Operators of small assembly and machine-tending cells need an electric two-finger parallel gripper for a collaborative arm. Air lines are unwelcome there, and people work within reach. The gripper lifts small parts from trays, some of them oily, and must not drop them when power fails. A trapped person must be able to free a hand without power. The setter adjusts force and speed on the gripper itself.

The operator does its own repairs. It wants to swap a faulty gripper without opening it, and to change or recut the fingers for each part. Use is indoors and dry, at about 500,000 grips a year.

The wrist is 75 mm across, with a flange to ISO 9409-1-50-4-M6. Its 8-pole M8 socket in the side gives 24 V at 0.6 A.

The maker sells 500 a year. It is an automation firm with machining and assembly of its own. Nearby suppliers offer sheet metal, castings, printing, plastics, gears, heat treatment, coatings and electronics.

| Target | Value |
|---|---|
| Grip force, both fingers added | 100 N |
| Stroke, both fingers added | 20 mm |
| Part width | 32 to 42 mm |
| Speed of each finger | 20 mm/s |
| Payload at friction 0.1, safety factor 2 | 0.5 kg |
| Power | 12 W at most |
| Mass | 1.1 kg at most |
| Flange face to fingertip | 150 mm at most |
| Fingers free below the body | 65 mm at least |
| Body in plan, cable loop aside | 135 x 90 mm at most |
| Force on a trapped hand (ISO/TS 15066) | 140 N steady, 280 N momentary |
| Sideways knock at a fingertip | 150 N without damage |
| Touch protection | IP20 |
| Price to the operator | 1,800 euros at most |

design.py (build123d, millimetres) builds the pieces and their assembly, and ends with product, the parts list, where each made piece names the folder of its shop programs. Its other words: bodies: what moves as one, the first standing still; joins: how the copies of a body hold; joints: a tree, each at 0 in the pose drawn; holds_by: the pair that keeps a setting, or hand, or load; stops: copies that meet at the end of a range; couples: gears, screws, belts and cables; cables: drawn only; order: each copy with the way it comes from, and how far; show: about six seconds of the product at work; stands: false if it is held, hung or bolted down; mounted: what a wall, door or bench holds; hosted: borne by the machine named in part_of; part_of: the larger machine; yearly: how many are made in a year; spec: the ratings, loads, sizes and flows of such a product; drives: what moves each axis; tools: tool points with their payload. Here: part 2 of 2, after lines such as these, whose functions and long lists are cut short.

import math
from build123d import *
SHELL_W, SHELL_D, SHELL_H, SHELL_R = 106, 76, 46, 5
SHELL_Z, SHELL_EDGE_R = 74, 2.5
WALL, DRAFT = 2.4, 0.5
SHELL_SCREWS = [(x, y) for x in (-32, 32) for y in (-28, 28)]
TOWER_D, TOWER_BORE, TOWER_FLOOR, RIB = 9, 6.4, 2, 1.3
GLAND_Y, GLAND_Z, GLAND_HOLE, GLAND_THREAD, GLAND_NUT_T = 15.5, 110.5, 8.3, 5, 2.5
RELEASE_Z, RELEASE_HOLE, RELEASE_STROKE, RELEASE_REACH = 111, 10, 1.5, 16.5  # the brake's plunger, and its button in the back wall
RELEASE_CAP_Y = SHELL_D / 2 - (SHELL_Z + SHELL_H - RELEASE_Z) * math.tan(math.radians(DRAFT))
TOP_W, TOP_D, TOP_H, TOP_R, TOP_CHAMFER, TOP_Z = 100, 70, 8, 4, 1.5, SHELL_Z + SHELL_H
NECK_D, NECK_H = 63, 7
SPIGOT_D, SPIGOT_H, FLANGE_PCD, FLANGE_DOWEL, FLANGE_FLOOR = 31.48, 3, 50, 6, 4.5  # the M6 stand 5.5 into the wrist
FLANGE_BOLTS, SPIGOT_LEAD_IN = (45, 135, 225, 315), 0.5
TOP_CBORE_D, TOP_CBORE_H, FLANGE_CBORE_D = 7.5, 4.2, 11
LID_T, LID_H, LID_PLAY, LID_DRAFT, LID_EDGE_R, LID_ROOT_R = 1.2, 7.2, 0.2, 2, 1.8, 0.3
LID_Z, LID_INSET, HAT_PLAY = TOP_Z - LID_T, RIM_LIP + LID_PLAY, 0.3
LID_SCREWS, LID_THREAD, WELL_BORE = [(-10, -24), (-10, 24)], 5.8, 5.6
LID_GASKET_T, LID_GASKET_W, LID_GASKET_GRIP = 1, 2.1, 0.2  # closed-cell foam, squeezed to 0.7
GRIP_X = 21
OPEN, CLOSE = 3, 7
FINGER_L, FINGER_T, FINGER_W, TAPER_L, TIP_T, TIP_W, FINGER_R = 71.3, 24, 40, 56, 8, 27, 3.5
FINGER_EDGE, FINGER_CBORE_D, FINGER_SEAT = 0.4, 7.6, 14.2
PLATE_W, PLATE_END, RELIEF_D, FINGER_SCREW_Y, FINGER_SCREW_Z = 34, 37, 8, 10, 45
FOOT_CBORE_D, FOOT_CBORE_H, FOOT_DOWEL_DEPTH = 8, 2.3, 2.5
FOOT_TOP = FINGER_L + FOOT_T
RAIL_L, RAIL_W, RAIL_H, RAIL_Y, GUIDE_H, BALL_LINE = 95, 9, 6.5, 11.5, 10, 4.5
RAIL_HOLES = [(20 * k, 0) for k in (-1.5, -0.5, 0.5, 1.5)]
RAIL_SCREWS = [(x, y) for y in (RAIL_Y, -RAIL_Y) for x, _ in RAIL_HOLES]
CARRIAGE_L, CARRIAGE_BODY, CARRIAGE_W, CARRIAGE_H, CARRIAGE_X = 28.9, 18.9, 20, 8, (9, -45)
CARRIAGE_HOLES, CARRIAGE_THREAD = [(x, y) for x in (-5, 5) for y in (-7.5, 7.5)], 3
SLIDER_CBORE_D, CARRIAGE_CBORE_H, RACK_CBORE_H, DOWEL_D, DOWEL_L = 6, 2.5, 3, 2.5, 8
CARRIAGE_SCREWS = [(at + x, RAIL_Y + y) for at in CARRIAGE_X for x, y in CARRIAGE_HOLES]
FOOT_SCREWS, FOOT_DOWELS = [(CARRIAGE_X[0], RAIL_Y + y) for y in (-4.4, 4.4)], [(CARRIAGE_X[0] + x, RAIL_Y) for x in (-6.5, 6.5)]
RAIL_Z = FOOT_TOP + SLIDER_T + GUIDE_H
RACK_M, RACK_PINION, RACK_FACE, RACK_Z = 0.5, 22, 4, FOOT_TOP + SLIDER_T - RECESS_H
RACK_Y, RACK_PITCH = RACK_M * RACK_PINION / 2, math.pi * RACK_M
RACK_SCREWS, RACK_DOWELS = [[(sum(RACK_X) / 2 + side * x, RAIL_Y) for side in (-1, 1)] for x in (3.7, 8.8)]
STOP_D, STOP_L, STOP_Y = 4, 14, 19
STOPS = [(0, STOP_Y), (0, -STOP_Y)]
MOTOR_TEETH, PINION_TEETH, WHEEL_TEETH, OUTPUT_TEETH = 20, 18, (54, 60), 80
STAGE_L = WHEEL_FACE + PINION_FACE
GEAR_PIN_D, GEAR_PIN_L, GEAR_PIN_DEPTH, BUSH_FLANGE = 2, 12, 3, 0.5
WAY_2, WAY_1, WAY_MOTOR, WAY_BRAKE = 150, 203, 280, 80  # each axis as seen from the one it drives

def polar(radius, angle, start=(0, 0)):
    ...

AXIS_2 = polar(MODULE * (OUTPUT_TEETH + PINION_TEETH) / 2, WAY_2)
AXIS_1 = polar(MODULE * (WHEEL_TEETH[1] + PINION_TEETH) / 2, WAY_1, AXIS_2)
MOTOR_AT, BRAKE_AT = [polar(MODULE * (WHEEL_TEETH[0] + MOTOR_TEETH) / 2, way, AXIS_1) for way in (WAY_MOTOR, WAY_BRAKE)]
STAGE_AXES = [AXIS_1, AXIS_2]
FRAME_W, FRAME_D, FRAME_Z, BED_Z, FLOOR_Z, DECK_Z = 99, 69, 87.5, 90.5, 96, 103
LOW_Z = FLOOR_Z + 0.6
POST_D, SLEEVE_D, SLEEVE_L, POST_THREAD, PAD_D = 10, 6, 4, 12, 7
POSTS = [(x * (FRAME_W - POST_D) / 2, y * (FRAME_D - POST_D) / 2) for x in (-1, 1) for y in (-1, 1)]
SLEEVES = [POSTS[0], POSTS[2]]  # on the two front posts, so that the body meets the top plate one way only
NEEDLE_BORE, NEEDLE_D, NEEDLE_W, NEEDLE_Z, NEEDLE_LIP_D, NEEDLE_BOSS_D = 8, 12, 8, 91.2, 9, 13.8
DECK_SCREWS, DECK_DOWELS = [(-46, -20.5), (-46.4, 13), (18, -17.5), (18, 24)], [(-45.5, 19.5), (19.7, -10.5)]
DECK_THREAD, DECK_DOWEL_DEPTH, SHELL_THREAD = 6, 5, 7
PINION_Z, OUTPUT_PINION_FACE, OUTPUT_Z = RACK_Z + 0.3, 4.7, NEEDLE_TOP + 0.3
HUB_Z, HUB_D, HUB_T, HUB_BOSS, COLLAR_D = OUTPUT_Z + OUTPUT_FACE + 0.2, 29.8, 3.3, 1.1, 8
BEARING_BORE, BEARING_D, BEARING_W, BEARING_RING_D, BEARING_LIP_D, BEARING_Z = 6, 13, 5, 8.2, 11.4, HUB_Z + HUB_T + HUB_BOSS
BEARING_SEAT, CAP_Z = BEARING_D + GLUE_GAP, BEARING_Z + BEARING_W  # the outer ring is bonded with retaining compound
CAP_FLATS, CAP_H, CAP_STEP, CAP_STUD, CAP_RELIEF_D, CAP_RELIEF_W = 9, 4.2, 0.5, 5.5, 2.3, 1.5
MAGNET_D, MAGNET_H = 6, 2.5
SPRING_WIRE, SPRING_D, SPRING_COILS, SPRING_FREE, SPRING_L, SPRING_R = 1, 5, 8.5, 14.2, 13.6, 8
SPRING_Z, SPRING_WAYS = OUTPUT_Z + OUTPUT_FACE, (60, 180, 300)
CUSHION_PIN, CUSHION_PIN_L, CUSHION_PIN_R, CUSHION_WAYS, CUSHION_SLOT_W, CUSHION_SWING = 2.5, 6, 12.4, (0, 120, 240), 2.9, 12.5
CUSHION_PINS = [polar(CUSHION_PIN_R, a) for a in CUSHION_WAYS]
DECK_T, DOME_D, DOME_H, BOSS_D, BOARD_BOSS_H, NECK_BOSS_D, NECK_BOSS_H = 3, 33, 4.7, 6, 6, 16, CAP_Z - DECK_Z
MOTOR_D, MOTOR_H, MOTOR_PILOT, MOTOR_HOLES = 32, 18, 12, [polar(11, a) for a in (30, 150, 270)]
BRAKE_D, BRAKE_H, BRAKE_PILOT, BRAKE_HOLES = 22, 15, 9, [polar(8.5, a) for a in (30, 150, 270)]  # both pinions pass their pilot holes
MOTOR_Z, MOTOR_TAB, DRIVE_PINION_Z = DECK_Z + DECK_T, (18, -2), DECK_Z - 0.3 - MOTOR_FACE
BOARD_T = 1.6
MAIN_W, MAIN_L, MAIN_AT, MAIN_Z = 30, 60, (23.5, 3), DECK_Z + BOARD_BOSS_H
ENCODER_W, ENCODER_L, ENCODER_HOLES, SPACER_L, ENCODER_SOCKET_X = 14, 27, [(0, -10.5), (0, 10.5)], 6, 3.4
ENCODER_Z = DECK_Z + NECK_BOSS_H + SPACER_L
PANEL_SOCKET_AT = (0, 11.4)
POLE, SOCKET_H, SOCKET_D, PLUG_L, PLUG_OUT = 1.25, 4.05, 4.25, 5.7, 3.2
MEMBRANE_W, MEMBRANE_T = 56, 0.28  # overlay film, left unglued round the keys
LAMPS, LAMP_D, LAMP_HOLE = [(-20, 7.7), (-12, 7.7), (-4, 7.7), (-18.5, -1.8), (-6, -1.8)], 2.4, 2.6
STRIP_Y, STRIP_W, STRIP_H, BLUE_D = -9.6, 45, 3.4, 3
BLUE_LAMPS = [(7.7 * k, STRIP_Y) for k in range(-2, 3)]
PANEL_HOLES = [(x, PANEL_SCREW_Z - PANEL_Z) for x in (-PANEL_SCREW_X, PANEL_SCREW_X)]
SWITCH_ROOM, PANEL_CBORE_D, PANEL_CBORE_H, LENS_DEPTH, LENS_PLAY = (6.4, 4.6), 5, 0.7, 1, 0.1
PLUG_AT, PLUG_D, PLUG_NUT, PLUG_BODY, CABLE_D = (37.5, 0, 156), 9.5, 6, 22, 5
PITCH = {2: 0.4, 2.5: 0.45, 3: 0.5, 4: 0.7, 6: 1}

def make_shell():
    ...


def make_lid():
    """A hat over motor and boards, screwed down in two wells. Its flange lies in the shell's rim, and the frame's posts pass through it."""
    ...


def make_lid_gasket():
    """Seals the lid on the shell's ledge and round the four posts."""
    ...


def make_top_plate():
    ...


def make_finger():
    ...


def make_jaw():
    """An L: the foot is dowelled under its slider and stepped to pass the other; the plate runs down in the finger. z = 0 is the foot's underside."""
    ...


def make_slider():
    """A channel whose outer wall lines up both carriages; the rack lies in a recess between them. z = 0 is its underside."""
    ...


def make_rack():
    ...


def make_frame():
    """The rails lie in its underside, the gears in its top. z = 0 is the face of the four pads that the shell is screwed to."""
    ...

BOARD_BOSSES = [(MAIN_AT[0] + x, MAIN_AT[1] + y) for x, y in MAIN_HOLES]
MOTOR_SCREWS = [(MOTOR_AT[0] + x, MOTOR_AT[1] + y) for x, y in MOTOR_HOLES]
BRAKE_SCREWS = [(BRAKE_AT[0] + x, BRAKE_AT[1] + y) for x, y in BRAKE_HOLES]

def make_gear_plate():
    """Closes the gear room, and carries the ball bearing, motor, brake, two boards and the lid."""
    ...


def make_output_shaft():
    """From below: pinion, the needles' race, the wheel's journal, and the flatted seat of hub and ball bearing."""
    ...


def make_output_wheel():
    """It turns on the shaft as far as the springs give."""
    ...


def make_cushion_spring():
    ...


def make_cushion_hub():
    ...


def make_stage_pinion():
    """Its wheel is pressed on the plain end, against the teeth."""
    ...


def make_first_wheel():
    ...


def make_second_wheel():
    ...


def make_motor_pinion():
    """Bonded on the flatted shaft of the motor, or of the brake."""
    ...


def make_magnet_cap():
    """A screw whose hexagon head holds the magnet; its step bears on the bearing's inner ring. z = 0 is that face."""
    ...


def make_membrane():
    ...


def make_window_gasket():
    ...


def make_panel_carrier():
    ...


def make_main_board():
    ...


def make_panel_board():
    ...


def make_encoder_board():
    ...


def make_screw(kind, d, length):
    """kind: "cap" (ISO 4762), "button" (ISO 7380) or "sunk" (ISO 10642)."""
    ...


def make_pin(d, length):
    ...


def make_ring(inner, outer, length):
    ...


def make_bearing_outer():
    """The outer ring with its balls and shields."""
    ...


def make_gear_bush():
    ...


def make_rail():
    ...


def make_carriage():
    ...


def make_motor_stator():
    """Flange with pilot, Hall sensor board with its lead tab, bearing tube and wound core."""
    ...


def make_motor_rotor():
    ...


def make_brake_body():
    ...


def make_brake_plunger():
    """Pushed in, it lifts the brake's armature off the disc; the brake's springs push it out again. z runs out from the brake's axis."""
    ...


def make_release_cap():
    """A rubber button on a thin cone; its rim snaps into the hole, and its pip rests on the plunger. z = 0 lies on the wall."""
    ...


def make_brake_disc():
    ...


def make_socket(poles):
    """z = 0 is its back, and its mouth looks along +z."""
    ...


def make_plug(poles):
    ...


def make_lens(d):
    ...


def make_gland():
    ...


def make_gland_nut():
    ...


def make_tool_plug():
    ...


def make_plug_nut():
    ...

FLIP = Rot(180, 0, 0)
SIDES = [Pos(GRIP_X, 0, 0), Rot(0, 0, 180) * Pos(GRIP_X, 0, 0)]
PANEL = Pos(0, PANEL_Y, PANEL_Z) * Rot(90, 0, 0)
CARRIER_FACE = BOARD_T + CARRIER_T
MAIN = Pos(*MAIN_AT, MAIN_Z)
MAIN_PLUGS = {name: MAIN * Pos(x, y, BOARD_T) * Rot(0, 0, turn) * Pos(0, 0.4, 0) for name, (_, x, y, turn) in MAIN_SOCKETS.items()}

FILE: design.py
ENCODER_PLUG = Pos(ENCODER_SOCKET_X - 1.6, 0, ENCODER_Z + BOARD_T + SOCKET_D / 2) * Rot(90, 90, 0)
PANEL_PLUG = PANEL * Pos(PANEL_SOCKET_AT[0], PANEL_SOCKET_AT[1] - 1.6, -SOCKET_D / 2) * Rot(-90, 0, 0)
GLAND = Pos(SHELL_W / 2 - (TOP_Z - GLAND_Z) * math.tan(math.radians(DRAFT)), GLAND_Y, GLAND_Z) * Rot(0, 90 + DRAFT, 0)
RELEASE_CAP = Pos(BRAKE_AT[0], RELEASE_CAP_Y, RELEASE_Z) * Rot(-90 - DRAFT, 0, 0)
TOOL_PLUG = Pos(*PLUG_AT) * Rot(0, 90, 0)


def meshing(turn, teeth, way, other_teeth):
    """The turn of a gear that meshes with one which stands at this turn; way: the direction to it."""
    return way + 180 + 180 / other_teeth + (way - turn) * teeth / other_teeth


OUTPUT_TURN = 90
PINION_TURNS = [meshing(0, WHEEL_TEETH[1], WAY_1, PINION_TEETH), meshing(OUTPUT_TURN, OUTPUT_TEETH, WAY_2, PINION_TEETH)]
OUTPUT = Rot(0, 0, OUTPUT_TURN)
ROTOR = Pos(*MOTOR_AT) * Rot(0, 0, meshing(0, WHEEL_TEETH[0], WAY_MOTOR, MOTOR_TEETH))
BRAKE_SHAFT = Pos(*BRAKE_AT) * Rot(0, 0, meshing(0, WHEEL_TEETH[0], WAY_BRAKE, MOTOR_TEETH))
STAGES = [Pos(*AXIS_1, LOW_Z + STAGE_L) * FLIP, Pos(*AXIS_2, LOW_Z)]  # stage 1 has its wheel on top
STAGE_PINIONS = [stage * Rot(0, 0, turn * up) for stage, turn, up in zip(STAGES, PINION_TURNS, (-1, 1))]
SPRINGS = [OUTPUT * Rot(0, 0, way) * Pos(SPRING_R, SPRING_L / 2, SPRING_Z) * Rot(90, 0, 0) for way in SPRING_WAYS]

if __name__ == "__main__":
    finger, jaw, slider, rack, rail, carriage = make_finger(), make_jaw(), make_slider(), make_rack(), make_rail(), make_carriage()
    stage_pinion, motor_pinion, gear_bush, spring = make_stage_pinion(), make_motor_pinion(), make_gear_bush(), make_cushion_spring()
    sleeve, spacer, lamp_lens, blue_lens = make_ring(4.3, SLEEVE_D, SLEEVE_L), make_ring(2.2, 4, SPACER_L), make_lens(LAMP_D), make_lens(BLUE_D)
    sockets, plugs = {n: make_socket(n) for n in (2, 4, 6, 8)}, {n: make_plug(n) for n in (2, 4, 6, 8)}
    gear_pin, stop_pin, cushion_pin = make_pin(GEAR_PIN_D, GEAR_PIN_L), make_pin(STOP_D, STOP_L), make_pin(CUSHION_PIN, CUSHION_PIN_L)
    deck_dowel, slider_dowel = make_pin(3, 8), make_pin(DOWEL_D, DOWEL_L)
    flange_screw, cap_screw, encoder_screw, board_screw = make_screw("button", 6, 10), make_screw("cap", 4, 14), make_screw("cap", 2, 12), make_screw("cap", 2.5, 6)
    jaw_screw, short_screw, long_screw, panel_screw = make_screw("button", 4, 8), make_screw("button", 3, 6), make_screw("button", 3, 8), make_screw("button", 2.5, 8)
    rail_screw, motor_screw, brake_screw = make_screw("sunk", 4, 10), make_screw("sunk", 3, 6), make_screw("sunk", 2.5, 6)
    flange_z = TOP_Z + TOP_H + NECK_H
    assembly = Compound(children=[
        Pos(0, 0, FRAME_Z) * make_frame(),  # Frame-1
        Pos(0, 0, SHELL_Z) * make_shell(),  # Shell-1
        Pos(0, 0, LID_Z) * make_lid(),  # Lid-1
        Pos(0, 0, LID_Z - LID_GASKET_T) * make_lid_gasket(),  # Lid gasket-1
        Pos(0, 0, TOP_Z) * make_top_plate(),  # Top plate-1
        Pos(0, 0, DECK_Z) * make_gear_plate(),  # Gear plate-1
        *[side * finger for side in SIDES],  # Finger
        *[side * Pos(0, 0, FINGER_L) * jaw for side in SIDES],  # Jaw
        *[side * Pos(0, 0, FOOT_TOP) * slider for side in SIDES],  # Slider
        *[side * Pos(0, 0, RACK_Z) * rack for side in SIDES],  # Rack
        *[Pos(0, y, RAIL_Z) * rail for y in (RAIL_Y, -RAIL_Y)],  # Rail
        *[side * Pos(x, RAIL_Y, RAIL_Z) * carriage for side in SIDES for x in CARRIAGE_X],  # Carriage
        Pos(0, 0, PINION_Z) * OUTPUT * make_output_shaft(),  # Output shaft-1
        Pos(0, 0, OUTPUT_Z) * OUTPUT * make_output_wheel(),  # Output wheel-1
        Pos(0, 0, HUB_Z) * OUTPUT * make_cushion_hub(),  # Cushion hub-1
        *[place * spring for place in SPRINGS],  # Cushion spring
        *[OUTPUT * Pos(x, y, HUB_Z + HUB_T - CUSHION_PIN_L) * cushion_pin for x, y in CUSHION_PINS],  # Cushion pin
        Pos(0, 0, NEEDLE_Z) * make_ring(NEEDLE_BORE + 0.03, NEEDLE_D, NEEDLE_W),  # Needle bearing-1
        Pos(0, 0, BEARING_Z) * make_bearing_outer(),  # Bearing outer ring-1
        Pos(0, 0, BEARING_Z) * make_ring(BEARING_BORE, BEARING_RING_D, BEARING_W),  # Bearing inner ring-1
        Pos(0, 0, CAP_Z) * make_magnet_cap(),  # Magnet cap-1
        Pos(0, 0, CAP_Z + CAP_H - MAGNET_H) * make_pin(MAGNET_D, MAGNET_H),  # Encoder magnet-1
        *[place * stage_pinion for place in STAGE_PINIONS],  # Stage pinion
        STAGES[0] * make_first_wheel(),  # First wheel-1
        STAGES[1] * make_second_wheel(),  # Second wheel-1
        *[stage * end * gear_bush for stage in STAGES for end in (Pos(), Pos(0, 0, STAGE_L) * FLIP)],  # Gear bush
        *[Pos(x, y, FLOOR_Z - GEAR_PIN_DEPTH) * gear_pin for x, y in STAGE_AXES],  # Gear pin
        Pos(*MOTOR_AT, MOTOR_Z) * make_motor_stator(),  # Motor stator-1
        ROTOR * Pos(0, 0, MOTOR_Z) * make_motor_rotor(),  # Motor rotor-1
        Pos(*BRAKE_AT, MOTOR_Z) * make_brake_body(),  # Brake body-1
        BRAKE_SHAFT * Pos(0, 0, MOTOR_Z) * make_brake_disc(),  # Brake disc-1
        Pos(*BRAKE_AT, RELEASE_Z) * Rot(-90, 0, 0) * make_brake_plunger(),  # Brake plunger-1
        RELEASE_CAP * make_release_cap(),  # Release cap-1
        *[shaft * Pos(0, 0, DRIVE_PINION_Z) * motor_pinion for shaft in (ROTOR, BRAKE_SHAFT)],  # Motor pinion
        MAIN * make_main_board(),  # Main board-1
        Pos(0, 0, ENCODER_Z) * make_encoder_board(),  # Encoder board-1
        PANEL * make_panel_board(),  # Panel board-1
        PANEL * Pos(0, 0, BOARD_T) * make_panel_carrier(),  # Panel carrier-1
        PANEL * Pos(0, 0, CARRIER_FACE) * make_membrane(),  # Membrane-1
        PANEL * Pos(0, 0, CARRIER_FACE + MEMBRANE_T) * make_window_gasket(),  # Window gasket-1
        *[PANEL * Pos(x, y, CARRIER_FACE - LENS_DEPTH) * lamp_lens for x, y in LAMPS],  # Lamp lens
        *[PANEL * Pos(x, y, CARRIER_FACE - LENS_DEPTH) * blue_lens for x, y in BLUE_LAMPS],  # Blue lens
        MAIN_PLUGS["J1"] * sockets[6],  # Supply socket-1
        MAIN_PLUGS["J2"] * sockets[8],  # Motor socket-1
        MAIN_PLUGS["J3"] * sockets[2],  # Brake socket-1
        *[MAIN_PLUGS[name] * sockets[4] for name in ("J4", "J5")],  # Bus socket
        *[place * sockets[4] for place in (ENCODER_PLUG, PANEL_PLUG)],  # Side socket
        MAIN_PLUGS["J1"] * plugs[6],  # Supply plug-1
        MAIN_PLUGS["J2"] * plugs[8],  # Motor plug-1
        MAIN_PLUGS["J3"] * plugs[2],  # Brake plug-1
        *[place * plugs[4] for place in (MAIN_PLUGS["J4"], MAIN_PLUGS["J5"], ENCODER_PLUG, PANEL_PLUG)],  # Bus plug
        GLAND * make_gland(),  # Cable gland-1
        GLAND * Pos(0, 0, -WALL) * FLIP * make_gland_nut(),  # Gland nut-1
        TOOL_PLUG * make_tool_plug(),  # Tool plug-1
        TOOL_PLUG * make_plug_nut(),  # Tool plug nut-1
        *[Pos(x, y, FLOOR_Z - STOP_L) * stop_pin for x, y in STOPS],  # Stop pin
        *[Pos(x, y, DECK_Z - DECK_DOWEL_DEPTH) * deck_dowel for x, y in DECK_DOWELS],  # Plate dowel
        *[side * Pos(x, y, RACK_Z + RACK_FACE - 0.5 - DOWEL_L) * slider_dowel for side in SIDES for x, y in RACK_DOWELS],  # Rack dowel
        *[side * Pos(x, y, FOOT_TOP - FOOT_DOWEL_DEPTH) * slider_dowel for side in SIDES for x, y in FOOT_DOWELS],  # Jaw dowel
        *[Pos(x, y, TOP_Z - SLEEVE_L / 2) * sleeve for x, y in SLEEVES],  # Centring sleeve
        *[Pos(x, y, DECK_Z + NECK_BOSS_H) * spacer for x, y in ENCODER_HOLES],  # Spacer
        Pos(0, FLANGE_PCD / 2, flange_z - 7) * make_pin(FLANGE_DOWEL, 12),  # Flange dowel-1
        *[Pos(*polar(FLANGE_PCD / 2, a), flange_z - FLANGE_FLOOR) * FLIP * flange_screw for a in FLANGE_BOLTS],  # Flange screw
        *[Pos(x, y, TOP_Z + TOP_H - TOP_CBORE_H) * cap_screw for x, y in POSTS],  # Top screw
        *[Pos(x, y, DECK_Z + NECK_BOSS_H + LID_T) * board_screw for x, y in LID_SCREWS],  # Lid screw
        *[side * Pos(FINGER_SEAT, y, FINGER_SCREW_Z) * Rot(0, 90, 0) * cap_screw for side in SIDES for y in (-FINGER_SCREW_Y, FINGER_SCREW_Y)],  # Finger screw
        *[side * Pos(x, y, FINGER_L + FOOT_CBORE_H) * FLIP * jaw_screw for side in SIDES for x, y in FOOT_SCREWS],  # Jaw screw
        *[side * Pos(x, y, FOOT_TOP + CARRIAGE_CBORE_H) * FLIP * short_screw for side in SIDES for x, y in CARRIAGE_SCREWS],  # Carriage screw
        *[side * Pos(x, y, FOOT_TOP + RACK_CBORE_H) * FLIP * short_screw for side in SIDES for x, y in RACK_SCREWS],  # Rack screw
        *[Pos(x, y, FLOOR_Z) * rail_screw for x, y in RAIL_SCREWS],  # Rail screw
        *[Pos(x, y, MOTOR_Z) * long_screw for x, y in DECK_SCREWS],  # Plate screw
        *[Pos(x, y, DECK_Z) * FLIP * motor_screw for x, y in MOTOR_SCREWS],  # Motor screw
        *[Pos(x, y, DECK_Z) * FLIP * brake_screw for x, y in BRAKE_SCREWS],  # Brake screw
        *[Pos(x, y, MAIN_Z + BOARD_T) * board_screw for x, y in BOARD_BOSSES],  # Board screw
        *[Pos(x, y, ENCODER_Z + BOARD_T) * encoder_screw for x, y in ENCODER_HOLES],  # Encoder screw
        *[PANEL * Pos(x, y, CARRIER_FACE - PANEL_CBORE_H) * panel_screw for x, y in PANEL_HOLES],  # Panel screw
        *[Pos(x, y, FRAME_Z - TOWER_FLOOR) * FLIP * long_screw for x, y in SHELL_SCREWS],  # Shell screw
    ])


def copies(name, *numbers):
    return [f"{name}-{n}" for n in numbers]


def share(name, n, each):
    """The copies that belong to the n-th of two like groups."""
    return copies(name, *range(each * (n - 1) + 1, each * n + 1))


def made(name, material, finish):
    return {name: {"folder": name.lower().replace(" ", "_"), "material": material, "finish": finish}}


def nuts(d, points, start, end):
    return [{"male": False, "d": d, "pitch": PITCH[d], "from": [x, y, start], "to": [x, y, end]} for x, y in points]


def put(names, way, travel):
    return {"put": [names] if isinstance(names, str) else names, "from": way, "travel": travel}


def via(point, direction):
    return ["frame", list(point), list(direction)]


def plug_back(place):
    return (place * Pos(0, 0, SOCKET_H + PLUG_OUT)).position


def lead(colours, *stations):
    """Cores side by side, one for each colour; a station is the lead's middle, its direction, and the step from core to core."""
    return [{"d": CORE_D, "finish": f"{colour} plastic", "through": [via(Vector(point) + Vector(step) * (k - (len(colours) - 1) / 2), way) for point, way, step in stations]}
            for k, colour in enumerate(colours)]


ABOVE, BELOW, RIGHT, LEFT, FRONT, BACK = [0, 0, 1], [0, 0, -1], [1, 0, 0], [-1, 0, 0], [0, -1, 0], [0, 1, 0]
ALUMINIUM, GEAR_STEEL = "aluminium 6061-T6", "case-hardening steel 16MnCr5"
GUIDE = "miniature ball rail guide MGN9C, 95 mm rail tapped M4, two carriages"
MOTOR = "flat brushless motor 32 x 18, 24 V 15 W, 23 mN m, 44 mN m/A, 14 ohms, with 3.3 V Hall sensors"
BRAKE = "power-off brake 22 x 15 with shaft and hand release, 24 V 2 W, 60 mN m"
TOOL_LEAD = "M8 plug, 8 poles, straight, moulded on 5 mm cable"
SMALL_PLUG = {"material": "PBT-GF30", "finish": "ivory plastic"}
DEGREES_A_MM = math.degrees(1 / RACK_Y)
JAW_COUNTS = {"Jaw": 1, "Finger": 1, "Slider": 1, "Rack": 1, "Carriage": 2, "Carriage screw": 8, "Jaw screw": 2, "Jaw dowel": 2, "Rack screw": 2, "Rack dowel": 2, "Finger screw": 2}
JAW_PARTS = [[copy for name, each in JAW_COUNTS.items() for copy in share(name, n, each)] for n in (1, 2)]
STAGE_WHEELS = ["First wheel-1", "Second wheel-1"]
ARCH_Z = MAIN_Z + BOARD_T + SOCKET_H + PLUG_OUT + 4
CORE_D = 0.8
ALONG_X, ALONG_Y, AGAINST_X, AGAINST_Y, BUNDLED = (POLE, 0, 0), (0, POLE, 0), (-POLE, 0, 0), (0, -POLE, 0), (0, CORE_D, 0)
BUS_CORES = ["red", "white", "yellow", "black"]
TAB_X, TAB_Y = MOTOR_AT[0] + MOTOR_TAB[0], MOTOR_AT[1] + MOTOR_TAB[1]

product = {
    "name": "Electric parallel gripper for a collaborative arm, 100 N, 20 mm stroke",
    "yearly": 500,
    "pieces": {
        **made("Frame", ALUMINIUM, "aluminium"),
        **made("Top plate", ALUMINIUM, "aluminium"),
        **made("Gear plate", ALUMINIUM, "aluminium"),
        **made("Shell", "ABS", "#e4e6e3 plastic"),
        **made("Lid", "ABS", "#e4e6e3 plastic"),
        **made("Lid gasket", "foam", "black rubber"),
        **made("Window gasket", "foam", "black rubber"),
        **made("Finger", "acetal (POM)", "#e4e6e6 plastic"),
        **made("Jaw", "alloy steel 42CrMo4", "blackened steel"),
        **made("Slider", "aluminium 7075-T6", "black anodised"),
        **made("Rack", "steel C45", "blackened steel"),
        **made("Output shaft", GEAR_STEEL, "steel"),
        **made("Output wheel", GEAR_STEEL, "steel"),
        **made("Cushion hub", "alloy steel 42CrMo4", "blackened steel"),
        **made("Cushion spring", "spring steel", "steel"),
        **made("Magnet cap", "aluminium 7075-T6", "aluminium"),
        **made("Stage pinion", GEAR_STEEL, "steel"),
        **made("First wheel", GEAR_STEEL, "steel"),
        **made("Second wheel", GEAR_STEEL, "steel"),
        **made("Motor pinion", GEAR_STEEL, "steel"),
        **made("Main board", "FR4", "green plastic"),
        **made("Encoder board", "FR4", "green plastic"),
        **made("Panel board", "FR4", "green plastic"),
        **made("Panel carrier", "PC", "#a9d3f5 plastic"),
        **made("Membrane", "PET", "#98a3b5 plastic"),
        "Rail": {"bought": GUIDE, "material": "stainless steel 420", "finish": "steel", "grams": 36, "threads": nuts(4, RAIL_HOLES, 0, -RAIL_H)},
        "Carriage": {"bought": GUIDE, "material": "stainless steel 420", "finish": "steel", "grams": 16, "threads": nuts(3, CARRIAGE_HOLES, -GUIDE_H, CARRIAGE_THREAD - GUIDE_H)},
        "Motor stator": {"bought": MOTOR, "finish": "aluminium", "grams": 28, "threads": nuts(3, MOTOR_HOLES, 0, 4)},
        "Motor rotor": {"bought": MOTOR, "finish": "steel", "grams": 22},
        "Brake body": {"bought": BRAKE, "finish": "zinc steel", "grams": 26, "threads": nuts(2.5, BRAKE_HOLES, 0, 4)},
        "Brake disc": {"bought": BRAKE, "finish": "steel", "grams": 4},
        "Brake plunger": {"bought": BRAKE, "finish": "steel", "grams": 1},
        "Release cap": {"bought": "rubber push-button cap for a 10 mm hole", "material": "silicone", "finish": "grey rubber"},
        "Needle bearing": {"bought": "drawn cup needle bearing HK0808, 8 x 12 x 8", "finish": "steel", "grams": 3},
        "Bearing outer ring": {"bought": "BEARING 686"},
        "Bearing inner ring": {"bought": "BEARING 686"},
        "Gear bush": {"bought": "flanged polymer plain bush 2 x 3.5 x 3", "material": "acetal (POM)", "finish": "dark grey plastic"},
        "Encoder magnet": {"bought": "MAGNET 6x2.5"},  # magnetised across its diameter
        "Lamp lens": {"bought": "light pipe 2.4 mm, clear", "material": "PC", "finish": "#dfe4ea plastic"},
        "Blue lens": {"bought": "light pipe 3 mm, blue", "material": "PC", "finish": "#10c8ff plastic"},
        "Supply socket": {"bought": "JST GH socket BM06B-GHS-TBT, 1 A", **SMALL_PLUG},
        "Motor socket": {"bought": "JST GH socket BM08B-GHS-TBT, 1 A", **SMALL_PLUG},
        "Brake socket": {"bought": "JST GH socket BM02B-GHS-TBT, 1 A", **SMALL_PLUG},
        "Bus socket": {"bought": "JST GH socket BM04B-GHS-TBT, 1 A", **SMALL_PLUG},
        "Side socket": {"bought": "JST GH socket SM04B-GHS-TB, 1 A", **SMALL_PLUG},
        "Supply plug": {"bought": "JST GH plug GHR-06V-S", **SMALL_PLUG},
        "Motor plug": {"bought": "JST GH plug GHR-08V-S", **SMALL_PLUG},
        "Brake plug": {"bought": "JST GH plug GHR-02V-S", **SMALL_PLUG},
        "Bus plug": {"bought": "JST GH plug GHR-04V-S", **SMALL_PLUG},
        "Cable gland": {"bought": "cable gland M8 x 1.25 for 3 to 5 mm", "material": "PA6", "finish": "black plastic",
                        "threads": [{"male": True, "d": 8, "pitch": 1.25, "from": [0, 0, 0], "to": [0, 0, -GLAND_THREAD]}]},
        "Gland nut": {"bought": "gland lock nut M8 x 1.25", "material": "PA6", "finish": "black plastic",
                      "threads": [{"male": False, "d": 8, "pitch": 1.25, "from": [0, 0, 0], "to": [0, 0, GLAND_NUT_T]}]},
        "Tool plug": {"bought": TOOL_LEAD, "material": "TPE", "finish": "#2f7345 plastic", "grams": 4},
        "Tool plug nut": {"bought": TOOL_LEAD, "material": "brass C360", "finish": "nickel", "grams": 2},
        "Centring sleeve": {"bought": "centring sleeve 6 x 4.3 x 4", "material": "steel C45", "finish": "steel"},
        "Spacer": {"bought": "spacer 4 x 2.2 x 6", "material": "brass C360", "finish": "brass"},
        "Gear pin": {"bought": "ISO2338 2x12"},
        "Cushion pin": {"bought": "ISO2338 2.5x6"},
        "Stop pin": {"bought": "ISO2338 4x14"},
        "Plate dowel": {"bought": "ISO2338 3x8"},
        "Rack dowel": {"bought": "ISO2338 2.5x8"},
        "Jaw dowel": {"bought": "ISO2338 2.5x8"},
        "Flange dowel": {"bought": "ISO2338 6x12"},
        "Flange screw": {"bought": "ISO7380 M6x10", "hosted": True},
        "Top screw": {"bought": "ISO4762 M4x14"},
        "Lid screw": {"bought": "ISO4762 M2.5x6"},
        "Finger screw": {"bought": "ISO4762 M4x14", "finish": "stainless steel"},
        "Jaw screw": {"bought": "ISO7380 M4x8"},
        "Carriage screw": {"bought": "ISO7380 M3x6"},
        "Rack screw": {"bought": "ISO7380 M3x6"},
        "Rail screw": {"bought": "ISO10642 M4x10"},
        "Plate screw": {"bought": "ISO7380 M3x8"},
        "Motor screw": {"bought": "ISO10642 M3x6"},
        "Brake screw": {"bought": "ISO10642 M2.5x6"},
        "Board screw": {"bought": "ISO4762 M2.5x6"},
        "Encoder screw": {"bought": "ISO4762 M2x12"},
        "Panel screw": {"bought": "ISO7380 M2.5x8"},
        "Shell screw": {"bought": "ISO7380 M3x8"},
    },
    "bodies": {
        "frame": ["Frame-1"],
        "right jaw": JAW_PARTS[0],
        "left jaw": JAW_PARTS[1],
        "output": ["Output shaft-1", "Output wheel-1", "Cushion hub-1", "Magnet cap-1", "Encoder magnet-1", "Bearing inner ring-1",
                   *copies("Cushion spring", 1, 2, 3), *copies("Cushion pin", 1, 2, 3)],
        **{f"stage {n}": [f"Stage pinion-{n}", wheel, *share("Gear bush", n, 2)] for n, wheel in enumerate(STAGE_WHEELS, 1)},
        "rotor": ["Motor rotor-1", "Motor pinion-1"],
        "brake": ["Brake disc-1", "Motor pinion-2"],
        "release": ["Brake plunger-1"],
    },
    "joins": [
        *[[name, "Frame-1", "press"] for name in ["Needle bearing-1", *copies("Stop pin", 1, 2), *copies("Plate dowel", 1, 2)]],
        *[[name, "Frame-1", "glue"] for name in copies("Gear pin", 1, 2) + copies("Centring sleeve", 1, 2)],
        ["Bearing outer ring-1", "Gear plate-1", "glue"],
        ["Flange dowel-1", "Top plate-1", "press"],
        *[[name, f"Slider-{n}", "press"] for n in (1, 2) for name in share("Rack dowel", n, 2) + share("Jaw dowel", n, 2)],
        ["Encoder magnet-1", "Magnet cap-1", "glue"],
        *[[name, "Cushion hub-1", "press"] for name in copies("Cushion pin", 1, 2, 3)],
        *[[name, f"Stage pinion-{n}", "press"] for n, wheel in enumerate(STAGE_WHEELS, 1) for name in [wheel, *share("Gear bush", n, 2)]],
        ["Motor pinion-1", "Motor rotor-1", "glue"],
        ["Motor pinion-2", "Brake disc-1", "glue"],
        ["Membrane-1", "Panel carrier-1", "glue"],
        ["Window gasket-1", "Membrane-1", "glue"],
        ["Lid gasket-1", "Lid-1", "glue"],
        ["Release cap-1", "Shell-1", "snap"],
        *[[f"{lens}-{n}", "Panel carrier-1", "glue"] for lens in ("Lamp lens", "Blue lens") for n in range(1, 6)],
        *[[name, "Main board-1", "solder"] for name in ("Supply socket-1", "Motor socket-1", "Brake socket-1", "Bus socket-1", "Bus socket-2")],
        ["Side socket-1", "Encoder board-1", "solder"],
        ["Side socket-2", "Panel board-1", "solder"],
        *[[f"{name} plug-1", f"{name} socket-1", "press"] for name in ("Supply", "Motor", "Brake")],
        *[[f"Bus plug-{n}", socket, "press"] for n, socket in enumerate(copies("Bus socket", 1, 2) + copies("Side socket", 1, 2), 1)],
    ],
    "joints": [
        {"name": "grip", "type": "slide", "on": "frame", "moves": "right jaw", "at": [GRIP_X + CARRIAGE_X[0], RAIL_Y, RAIL_Z - BALL_LINE], "axis": LEFT, "range": [-OPEN, CLOSE]},
        {"name": "left jaw", "type": "slide", "on": "frame", "moves": "left jaw", "at": [-GRIP_X - CARRIAGE_X[0], -RAIL_Y, RAIL_Z - BALL_LINE], "axis": RIGHT, "range": [-OPEN, CLOSE]},
        *[{"name": name, "type": "hinge", "on": "frame", "moves": name, "at": [x, y, OUTPUT_Z], "axis": ABOVE}
          for name, (x, y) in {"output": (0, 0), "stage 2": AXIS_2, "stage 1": AXIS_1, "rotor": MOTOR_AT, "brake": BRAKE_AT}.items()],
        # With the button held, the jaws can be pushed open by hand
        {"name": "release", "type": "slide", "on": "frame", "moves": "release", "at": [BRAKE_AT[0], BRAKE_AT[1] + BRAKE_D / 2 - 1, RELEASE_Z], "axis": FRONT,
         "range": [0, RELEASE_STROKE], "holds_by": "hand"},
    ],
    "stops": [
        *[{"joint": joint, "at": at, "between": [f"Rack-{n}", f"Stop pin-{n}"]} for n, joint in enumerate(("grip", "left jaw"), 1) for at in (-OPEN, CLOSE)],
        *[{"joint": "release", "at": at, "between": ["Brake plunger-1", "Brake body-1"]} for at in (0, RELEASE_STROKE)],
    ],
    "couples": [
        {"follows": "output", "drive": "grip", "ratio": DEGREES_A_MM, "between": ["Output shaft-1", "Rack-1"]},
        {"follows": "left jaw", "drive": "output", "ratio": 1 / DEGREES_A_MM, "between": ["Rack-2", "Output shaft-1"]},
        {"follows": "stage 2", "drive": "output", "ratio": -OUTPUT_TEETH / PINION_TEETH, "between": ["Stage pinion-2", "Output wheel-1"]},
        {"follows": "stage 1", "drive": "stage 2", "ratio": -WHEEL_TEETH[1] / PINION_TEETH, "between": ["Stage pinion-1", "Second wheel-1"]},
        {"follows": "rotor", "drive": "stage 1", "ratio": -WHEEL_TEETH[0] / MOTOR_TEETH, "between": ["Motor pinion-1", "First wheel-1"]},
        {"follows": "brake", "drive": "stage 1", "ratio": -WHEEL_TEETH[0] / MOTOR_TEETH, "between": ["Motor pinion-2", "First wheel-1"]},
    ],
    # Both jaws together: 17.2 mN m x 40 x 0.8 for friction / 5.5 mm = 100 N at 0.39 A. 1390 rpm give 20 mm/s.
    # The driver's comparator cuts at 0.43 A: 110 N, or 138 N if the gears lose nothing; ISO/TS 15066 allows 140 N on a hand.
    # The rotor holds 0.04 J at full speed. The cushion takes that unbraked, at 205 N for a moment (280 N allowed).
    "drives": [{"joint": "grip", "by": ["Motor stator-1", "Motor rotor-1"], "rated": 100, "peak": 110, "speed": 20, "brake": True}],
    "tools": [{"on": "Finger-1", "at": [GRIP_X, 0, 10], "payload_kg": 0.5}],
    # 24 V, 0.5 A at most: from the arm's tool socket, by the tool cable, to J1 and the fuse F1 of the main board.
    # 3.3 V, 0.1 A: from the converter U3, for processor, encoder, panel and their bus.
    # Motor, 0.43 A at most in the winding and 0.2 A from the supply: three phases from the driver U2 (2.5 A), whose comparator limits the current
    # without the processor; Hall sensors back to the processor U1; by the motor lead to J2.
    # Brake, 24 V 0.08 A: opened by the transistor Q1, by the brake lead to J3. It closes when the arm's stop cuts the 24 V, and its button opens it by hand.
    # Encoder (J4) and panel (J5): 3.3 V and I2C, by a four-core lead each. Two inputs and two outputs to the arm pass optocouplers.
    "cables": [
        {"d": CABLE_D, "finish": "black rubber", "through": [
            via((PLUG_AT[0] + PLUG_NUT + PLUG_BODY, PLUG_AT[1], PLUG_AT[2]), RIGHT), via((77.5, 5, 153.5), (0.65, 0.7, -0.3)), via((84, 23, 139), (0.13, 0.38, -0.9)),
            via((81.5, 20, 117), (-0.52, -0.46, -0.72)), via((SHELL_W / 2 + 14, GLAND_Y, GLAND_Z), LEFT), via((SHELL_W / 2 - 7, GLAND_Y, GLAND_Z), LEFT)]},
        *lead(["blue", "purple", "yellow", "green", "black", "red"], ((SHELL_W / 2 - 7, GLAND_Y, GLAND_Z), LEFT, BUNDLED), ((42, GLAND_Y, GLAND_Z + 4), ABOVE, ALONG_Y),
              ((42, GLAND_Y, ARCH_Z - 4), ABOVE, ALONG_Y), ((38, GLAND_Y - 0.7, ARCH_Z), (-1, -0.2, 0), ALONG_Y), (plug_back(MAIN_PLUGS["J1"]), BELOW, ALONG_Y)),
        *lead(["white", "orange", "brown", "black", "red", "green", "yellow", "blue"], ((TAB_X, TAB_Y, MOTOR_Z + 4.8), ABOVE, ALONG_Y), ((TAB_X, TAB_Y, ARCH_Z - 3), ABOVE, ALONG_Y),
              ((TAB_X + 4.5, TAB_Y, ARCH_Z + 1.4), RIGHT, ALONG_Y), ((7.5, TAB_Y, ARCH_Z + 1.4), RIGHT, ALONG_Y), (plug_back(MAIN_PLUGS["J2"]), BELOW, ALONG_Y)),
        *lead(["black", "red"], ((BRAKE_AT[0] + BRAKE_D / 2, BRAKE_AT[1], MOTOR_Z + 8), RIGHT, ALONG_Y), ((-8, 17.5, MOTOR_Z + 10), (1, 0, 0.3), ALONG_Y),
              ((8.5, 22, ARCH_Z), RIGHT, ALONG_Y), (plug_back(MAIN_PLUGS["J3"]), BELOW, ALONG_Y)),
        *lead(BUS_CORES, (plug_back(ENCODER_PLUG), RIGHT, ALONG_Y), ((19, 0, ARCH_Z), RIGHT, ALONG_Y), ((24.5, 5.5, ARCH_Z), BACK, AGAINST_X),
              ((19, 11, ARCH_Z), LEFT, AGAINST_Y), (plug_back(MAIN_PLUGS["J4"]), BELOW, AGAINST_Y)),
        *lead(BUS_CORES, (plug_back(PANEL_PLUG), ABOVE, ALONG_X), ((6, -27.5, ARCH_Z + 1.5), (1, 0.3, 0), BUNDLED), ((17, -24.5, ARCH_Z + 0.5), (1, 0.2, 0), BUNDLED),
              (plug_back(MAIN_PLUGS["J5"]), BELOW, ALONG_X)),
    ],
    "order": [
        {"put": ["Frame-1"]},

        put(copies("Stop pin", 1, 2) + copies("Gear pin", 1, 2) + copies("Plate dowel", 1, 2) + copies("Centring sleeve", 1, 2), ABOVE, 40),
        put("Needle bearing-1", ABOVE, 30),
        put("Output shaft-1", BELOW, 40),
        *[step for n in (1, 2) for step in (
            {"group": f"slide {n}", "steps": [
                {"put": [f"Slider-{n}"]},
                put(share("Rack dowel", n, 2) + share("Jaw dowel", n, 2), BELOW, 15),
                put(f"Rack-{n}", ABOVE, 15),
                put(share("Rack screw", n, 2), BELOW, 15),
                put([f"Rail-{n}", *share("Carriage", n, 2)], ABOVE, 15),
                put(share("Carriage screw", n, 8), BELOW, 15)]},
            put(f"@slide {n}", BELOW, 25),
            put(share("Rail screw", n, 4), ABOVE, 40))],
        *[{"group": f"stage {n}", "steps": [
            {"put": [f"Stage pinion-{n}"]},
            put(wheel, plain_end, 10),
            put(f"Gear bush-{2 * n - 1}", plain_end, 10),
            put(f"Gear bush-{2 * n}", toothed_end, 10)]}
          for n, wheel, plain_end, toothed_end in zip((1, 2), STAGE_WHEELS, (ABOVE, BELOW), (BELOW, ABOVE))],
        *[put(f"@stage {n}", ABOVE, 30) for n in (2, 1)],
        {"group": "cushion", "steps": [{"put": ["Output wheel-1"]}, put(copies("Cushion spring", 1, 2, 3), ABOVE, 10)]},
        put("@cushion", ABOVE, 30),
        {"group": "hub", "steps": [{"put": ["Cushion hub-1"]}, put(copies("Cushion pin", 1, 2, 3), BELOW, 10)]},
        put("@hub", ABOVE, 30),
        {"group": "motor", "steps": [{"put": ["Motor stator-1", "Motor rotor-1"]}, put("Motor pinion-1", BELOW, 10)]},
        {"group": "brake", "steps": [{"put": ["Brake body-1", "Brake disc-1", "Brake plunger-1"]}, put("Motor pinion-2", BELOW, 10)]},
        {"group": "drive", "steps": [
            {"put": ["Gear plate-1"]},
            put(["Bearing outer ring-1", "Bearing inner ring-1"], ABOVE, 15),
            put("@motor", ABOVE, 25),
            put("@brake", ABOVE, 25),
            put(copies("Motor screw", 1, 2, 3) + copies("Brake screw", 1, 2, 3), BELOW, 20)]},
        put("@drive", ABOVE, 30),
        put(copies("Plate screw", 1, 2, 3, 4), ABOVE, 30),
        put("Magnet cap-1", ABOVE, 20),
        put("Encoder magnet-1", ABOVE, 20),
        {"group": "controller", "steps": [{"put": ["Main board-1"]}, put(["Supply socket-1", "Motor socket-1", "Brake socket-1", *copies("Bus socket", 1, 2)], ABOVE, 10)]},
        put("@controller", ABOVE, 25),
        put(copies("Board screw", 1, 2, 3, 4), ABOVE, 25),
        put(copies("Spacer", 1, 2), ABOVE, 20),
        {"group": "encoder", "steps": [{"put": ["Encoder board-1"]}, put("Side socket-1", ABOVE, 10)]},
        put("@encoder", ABOVE, 15),
        put(copies("Encoder screw", 1, 2), ABOVE, 25),
        {"group": "panel face", "steps": [
            {"put": ["Panel carrier-1"]},
            put(copies("Lamp lens", 1, 2, 3, 4, 5) + copies("Blue lens", 1, 2, 3, 4, 5), FRONT, 10),
            put("Membrane-1", FRONT, 10),
            put("Window gasket-1", FRONT, 10)]},
        {"group": "panel", "steps": [{"put": ["Panel board-1"]}, put("Side socket-2", BACK, 10)]},
        put("@panel", FRONT, 15),
        put("@panel face", FRONT, 15),
        put(copies("Panel screw", 1, 2), FRONT, 20),
        put("Bus plug-3", RIGHT, 45),
        put(["Motor plug-1", "Brake plug-1", *copies("Bus plug", 1, 2, 4)], ABOVE, 15),
        {"group": "cover", "steps": [{"put": ["Shell-1"]}, put("Gland nut-1", ABOVE, 25), put("Cable gland-1", list(Plane(GLAND).z_dir), 15)]},
        put("@cover", BELOW, 90),
        put(copies("Shell screw", 1, 2, 3, 4), BELOW, 60),
        put("Release cap-1", list(Plane(RELEASE_CAP).z_dir), 10),
        put("Supply plug-1", ABOVE, 15),
        {"group": "lid", "steps": [{"put": ["Lid-1"]}, put("Lid gasket-1", BELOW, 15)]},
        put("@lid", ABOVE, 25),
        put(copies("Lid screw", 1, 2), ABOVE, 25),
        put(copies("Jaw", 1, 2), BELOW, 15),
        put(copies("Jaw screw", 1, 2, 3, 4), BELOW, 50),
        # The body is now shut. The top plate is bolted to the wrist by itself, and the body is screwed under it from outside
        {"group": "flange", "steps": [{"put": ["Top plate-1"]}, put("Flange dowel-1", ABOVE, 15), put(copies("Flange screw", 1, 2, 3, 4), BELOW, 30)]},
        put("@flange", ABOVE, 30),
        put(copies("Top screw", 1, 2, 3, 4), ABOVE, 30),
        put(["Tool plug-1", "Tool plug nut-1"], RIGHT, 30),
        put("Finger-1", RIGHT, 40),
        put("Finger-2", LEFT, 40),
        put(copies("Finger screw", 1, 2), RIGHT, 35),
        put(copies("Finger screw", 3, 4), LEFT, 35),
    ],
    "show": [
        {"light": True, "seconds": 0.5},
        {"move": {"grip": -OPEN}, "seconds": 0.6},
        {"move": {"grip": CLOSE}, "seconds": 1.5},
        {"move": {"grip": -OPEN}, "seconds": 1},
        {"move": {"grip": CLOSE}, "seconds": 1.5},
        {"move": {"grip": 0}, "seconds": 0.9},
    ],
    "stands": False,
    "mounted": ["Top plate-1", "Tool plug-1"],
    "part_of": "six-axis collaborative arm",
    "spec": {
        "grams": 950,
        "volts": 24,
        "watts": 12,
        "mates": [["Top plate-1", "PCD 50"]],
        # A jaw grips with 50 N, takes up to 138 N if it presses alone, and 200 N if it strikes alone; the arm stops itself at a knock of 150 N
        "loads": [{"on": "Finger-1", "newtons": 200, "way": RIGHT, "at": [GRIP_X, 0, 10]}, {"on": "Finger-2", "newtons": 138, "way": LEFT, "at": [-GRIP_X, 0, 10]},
                  {"on": "Finger-1", "newtons": 150, "way": BACK, "at": [GRIP_X + TIP_T / 2, -TIP_W / 2, 5]}],
    },
}
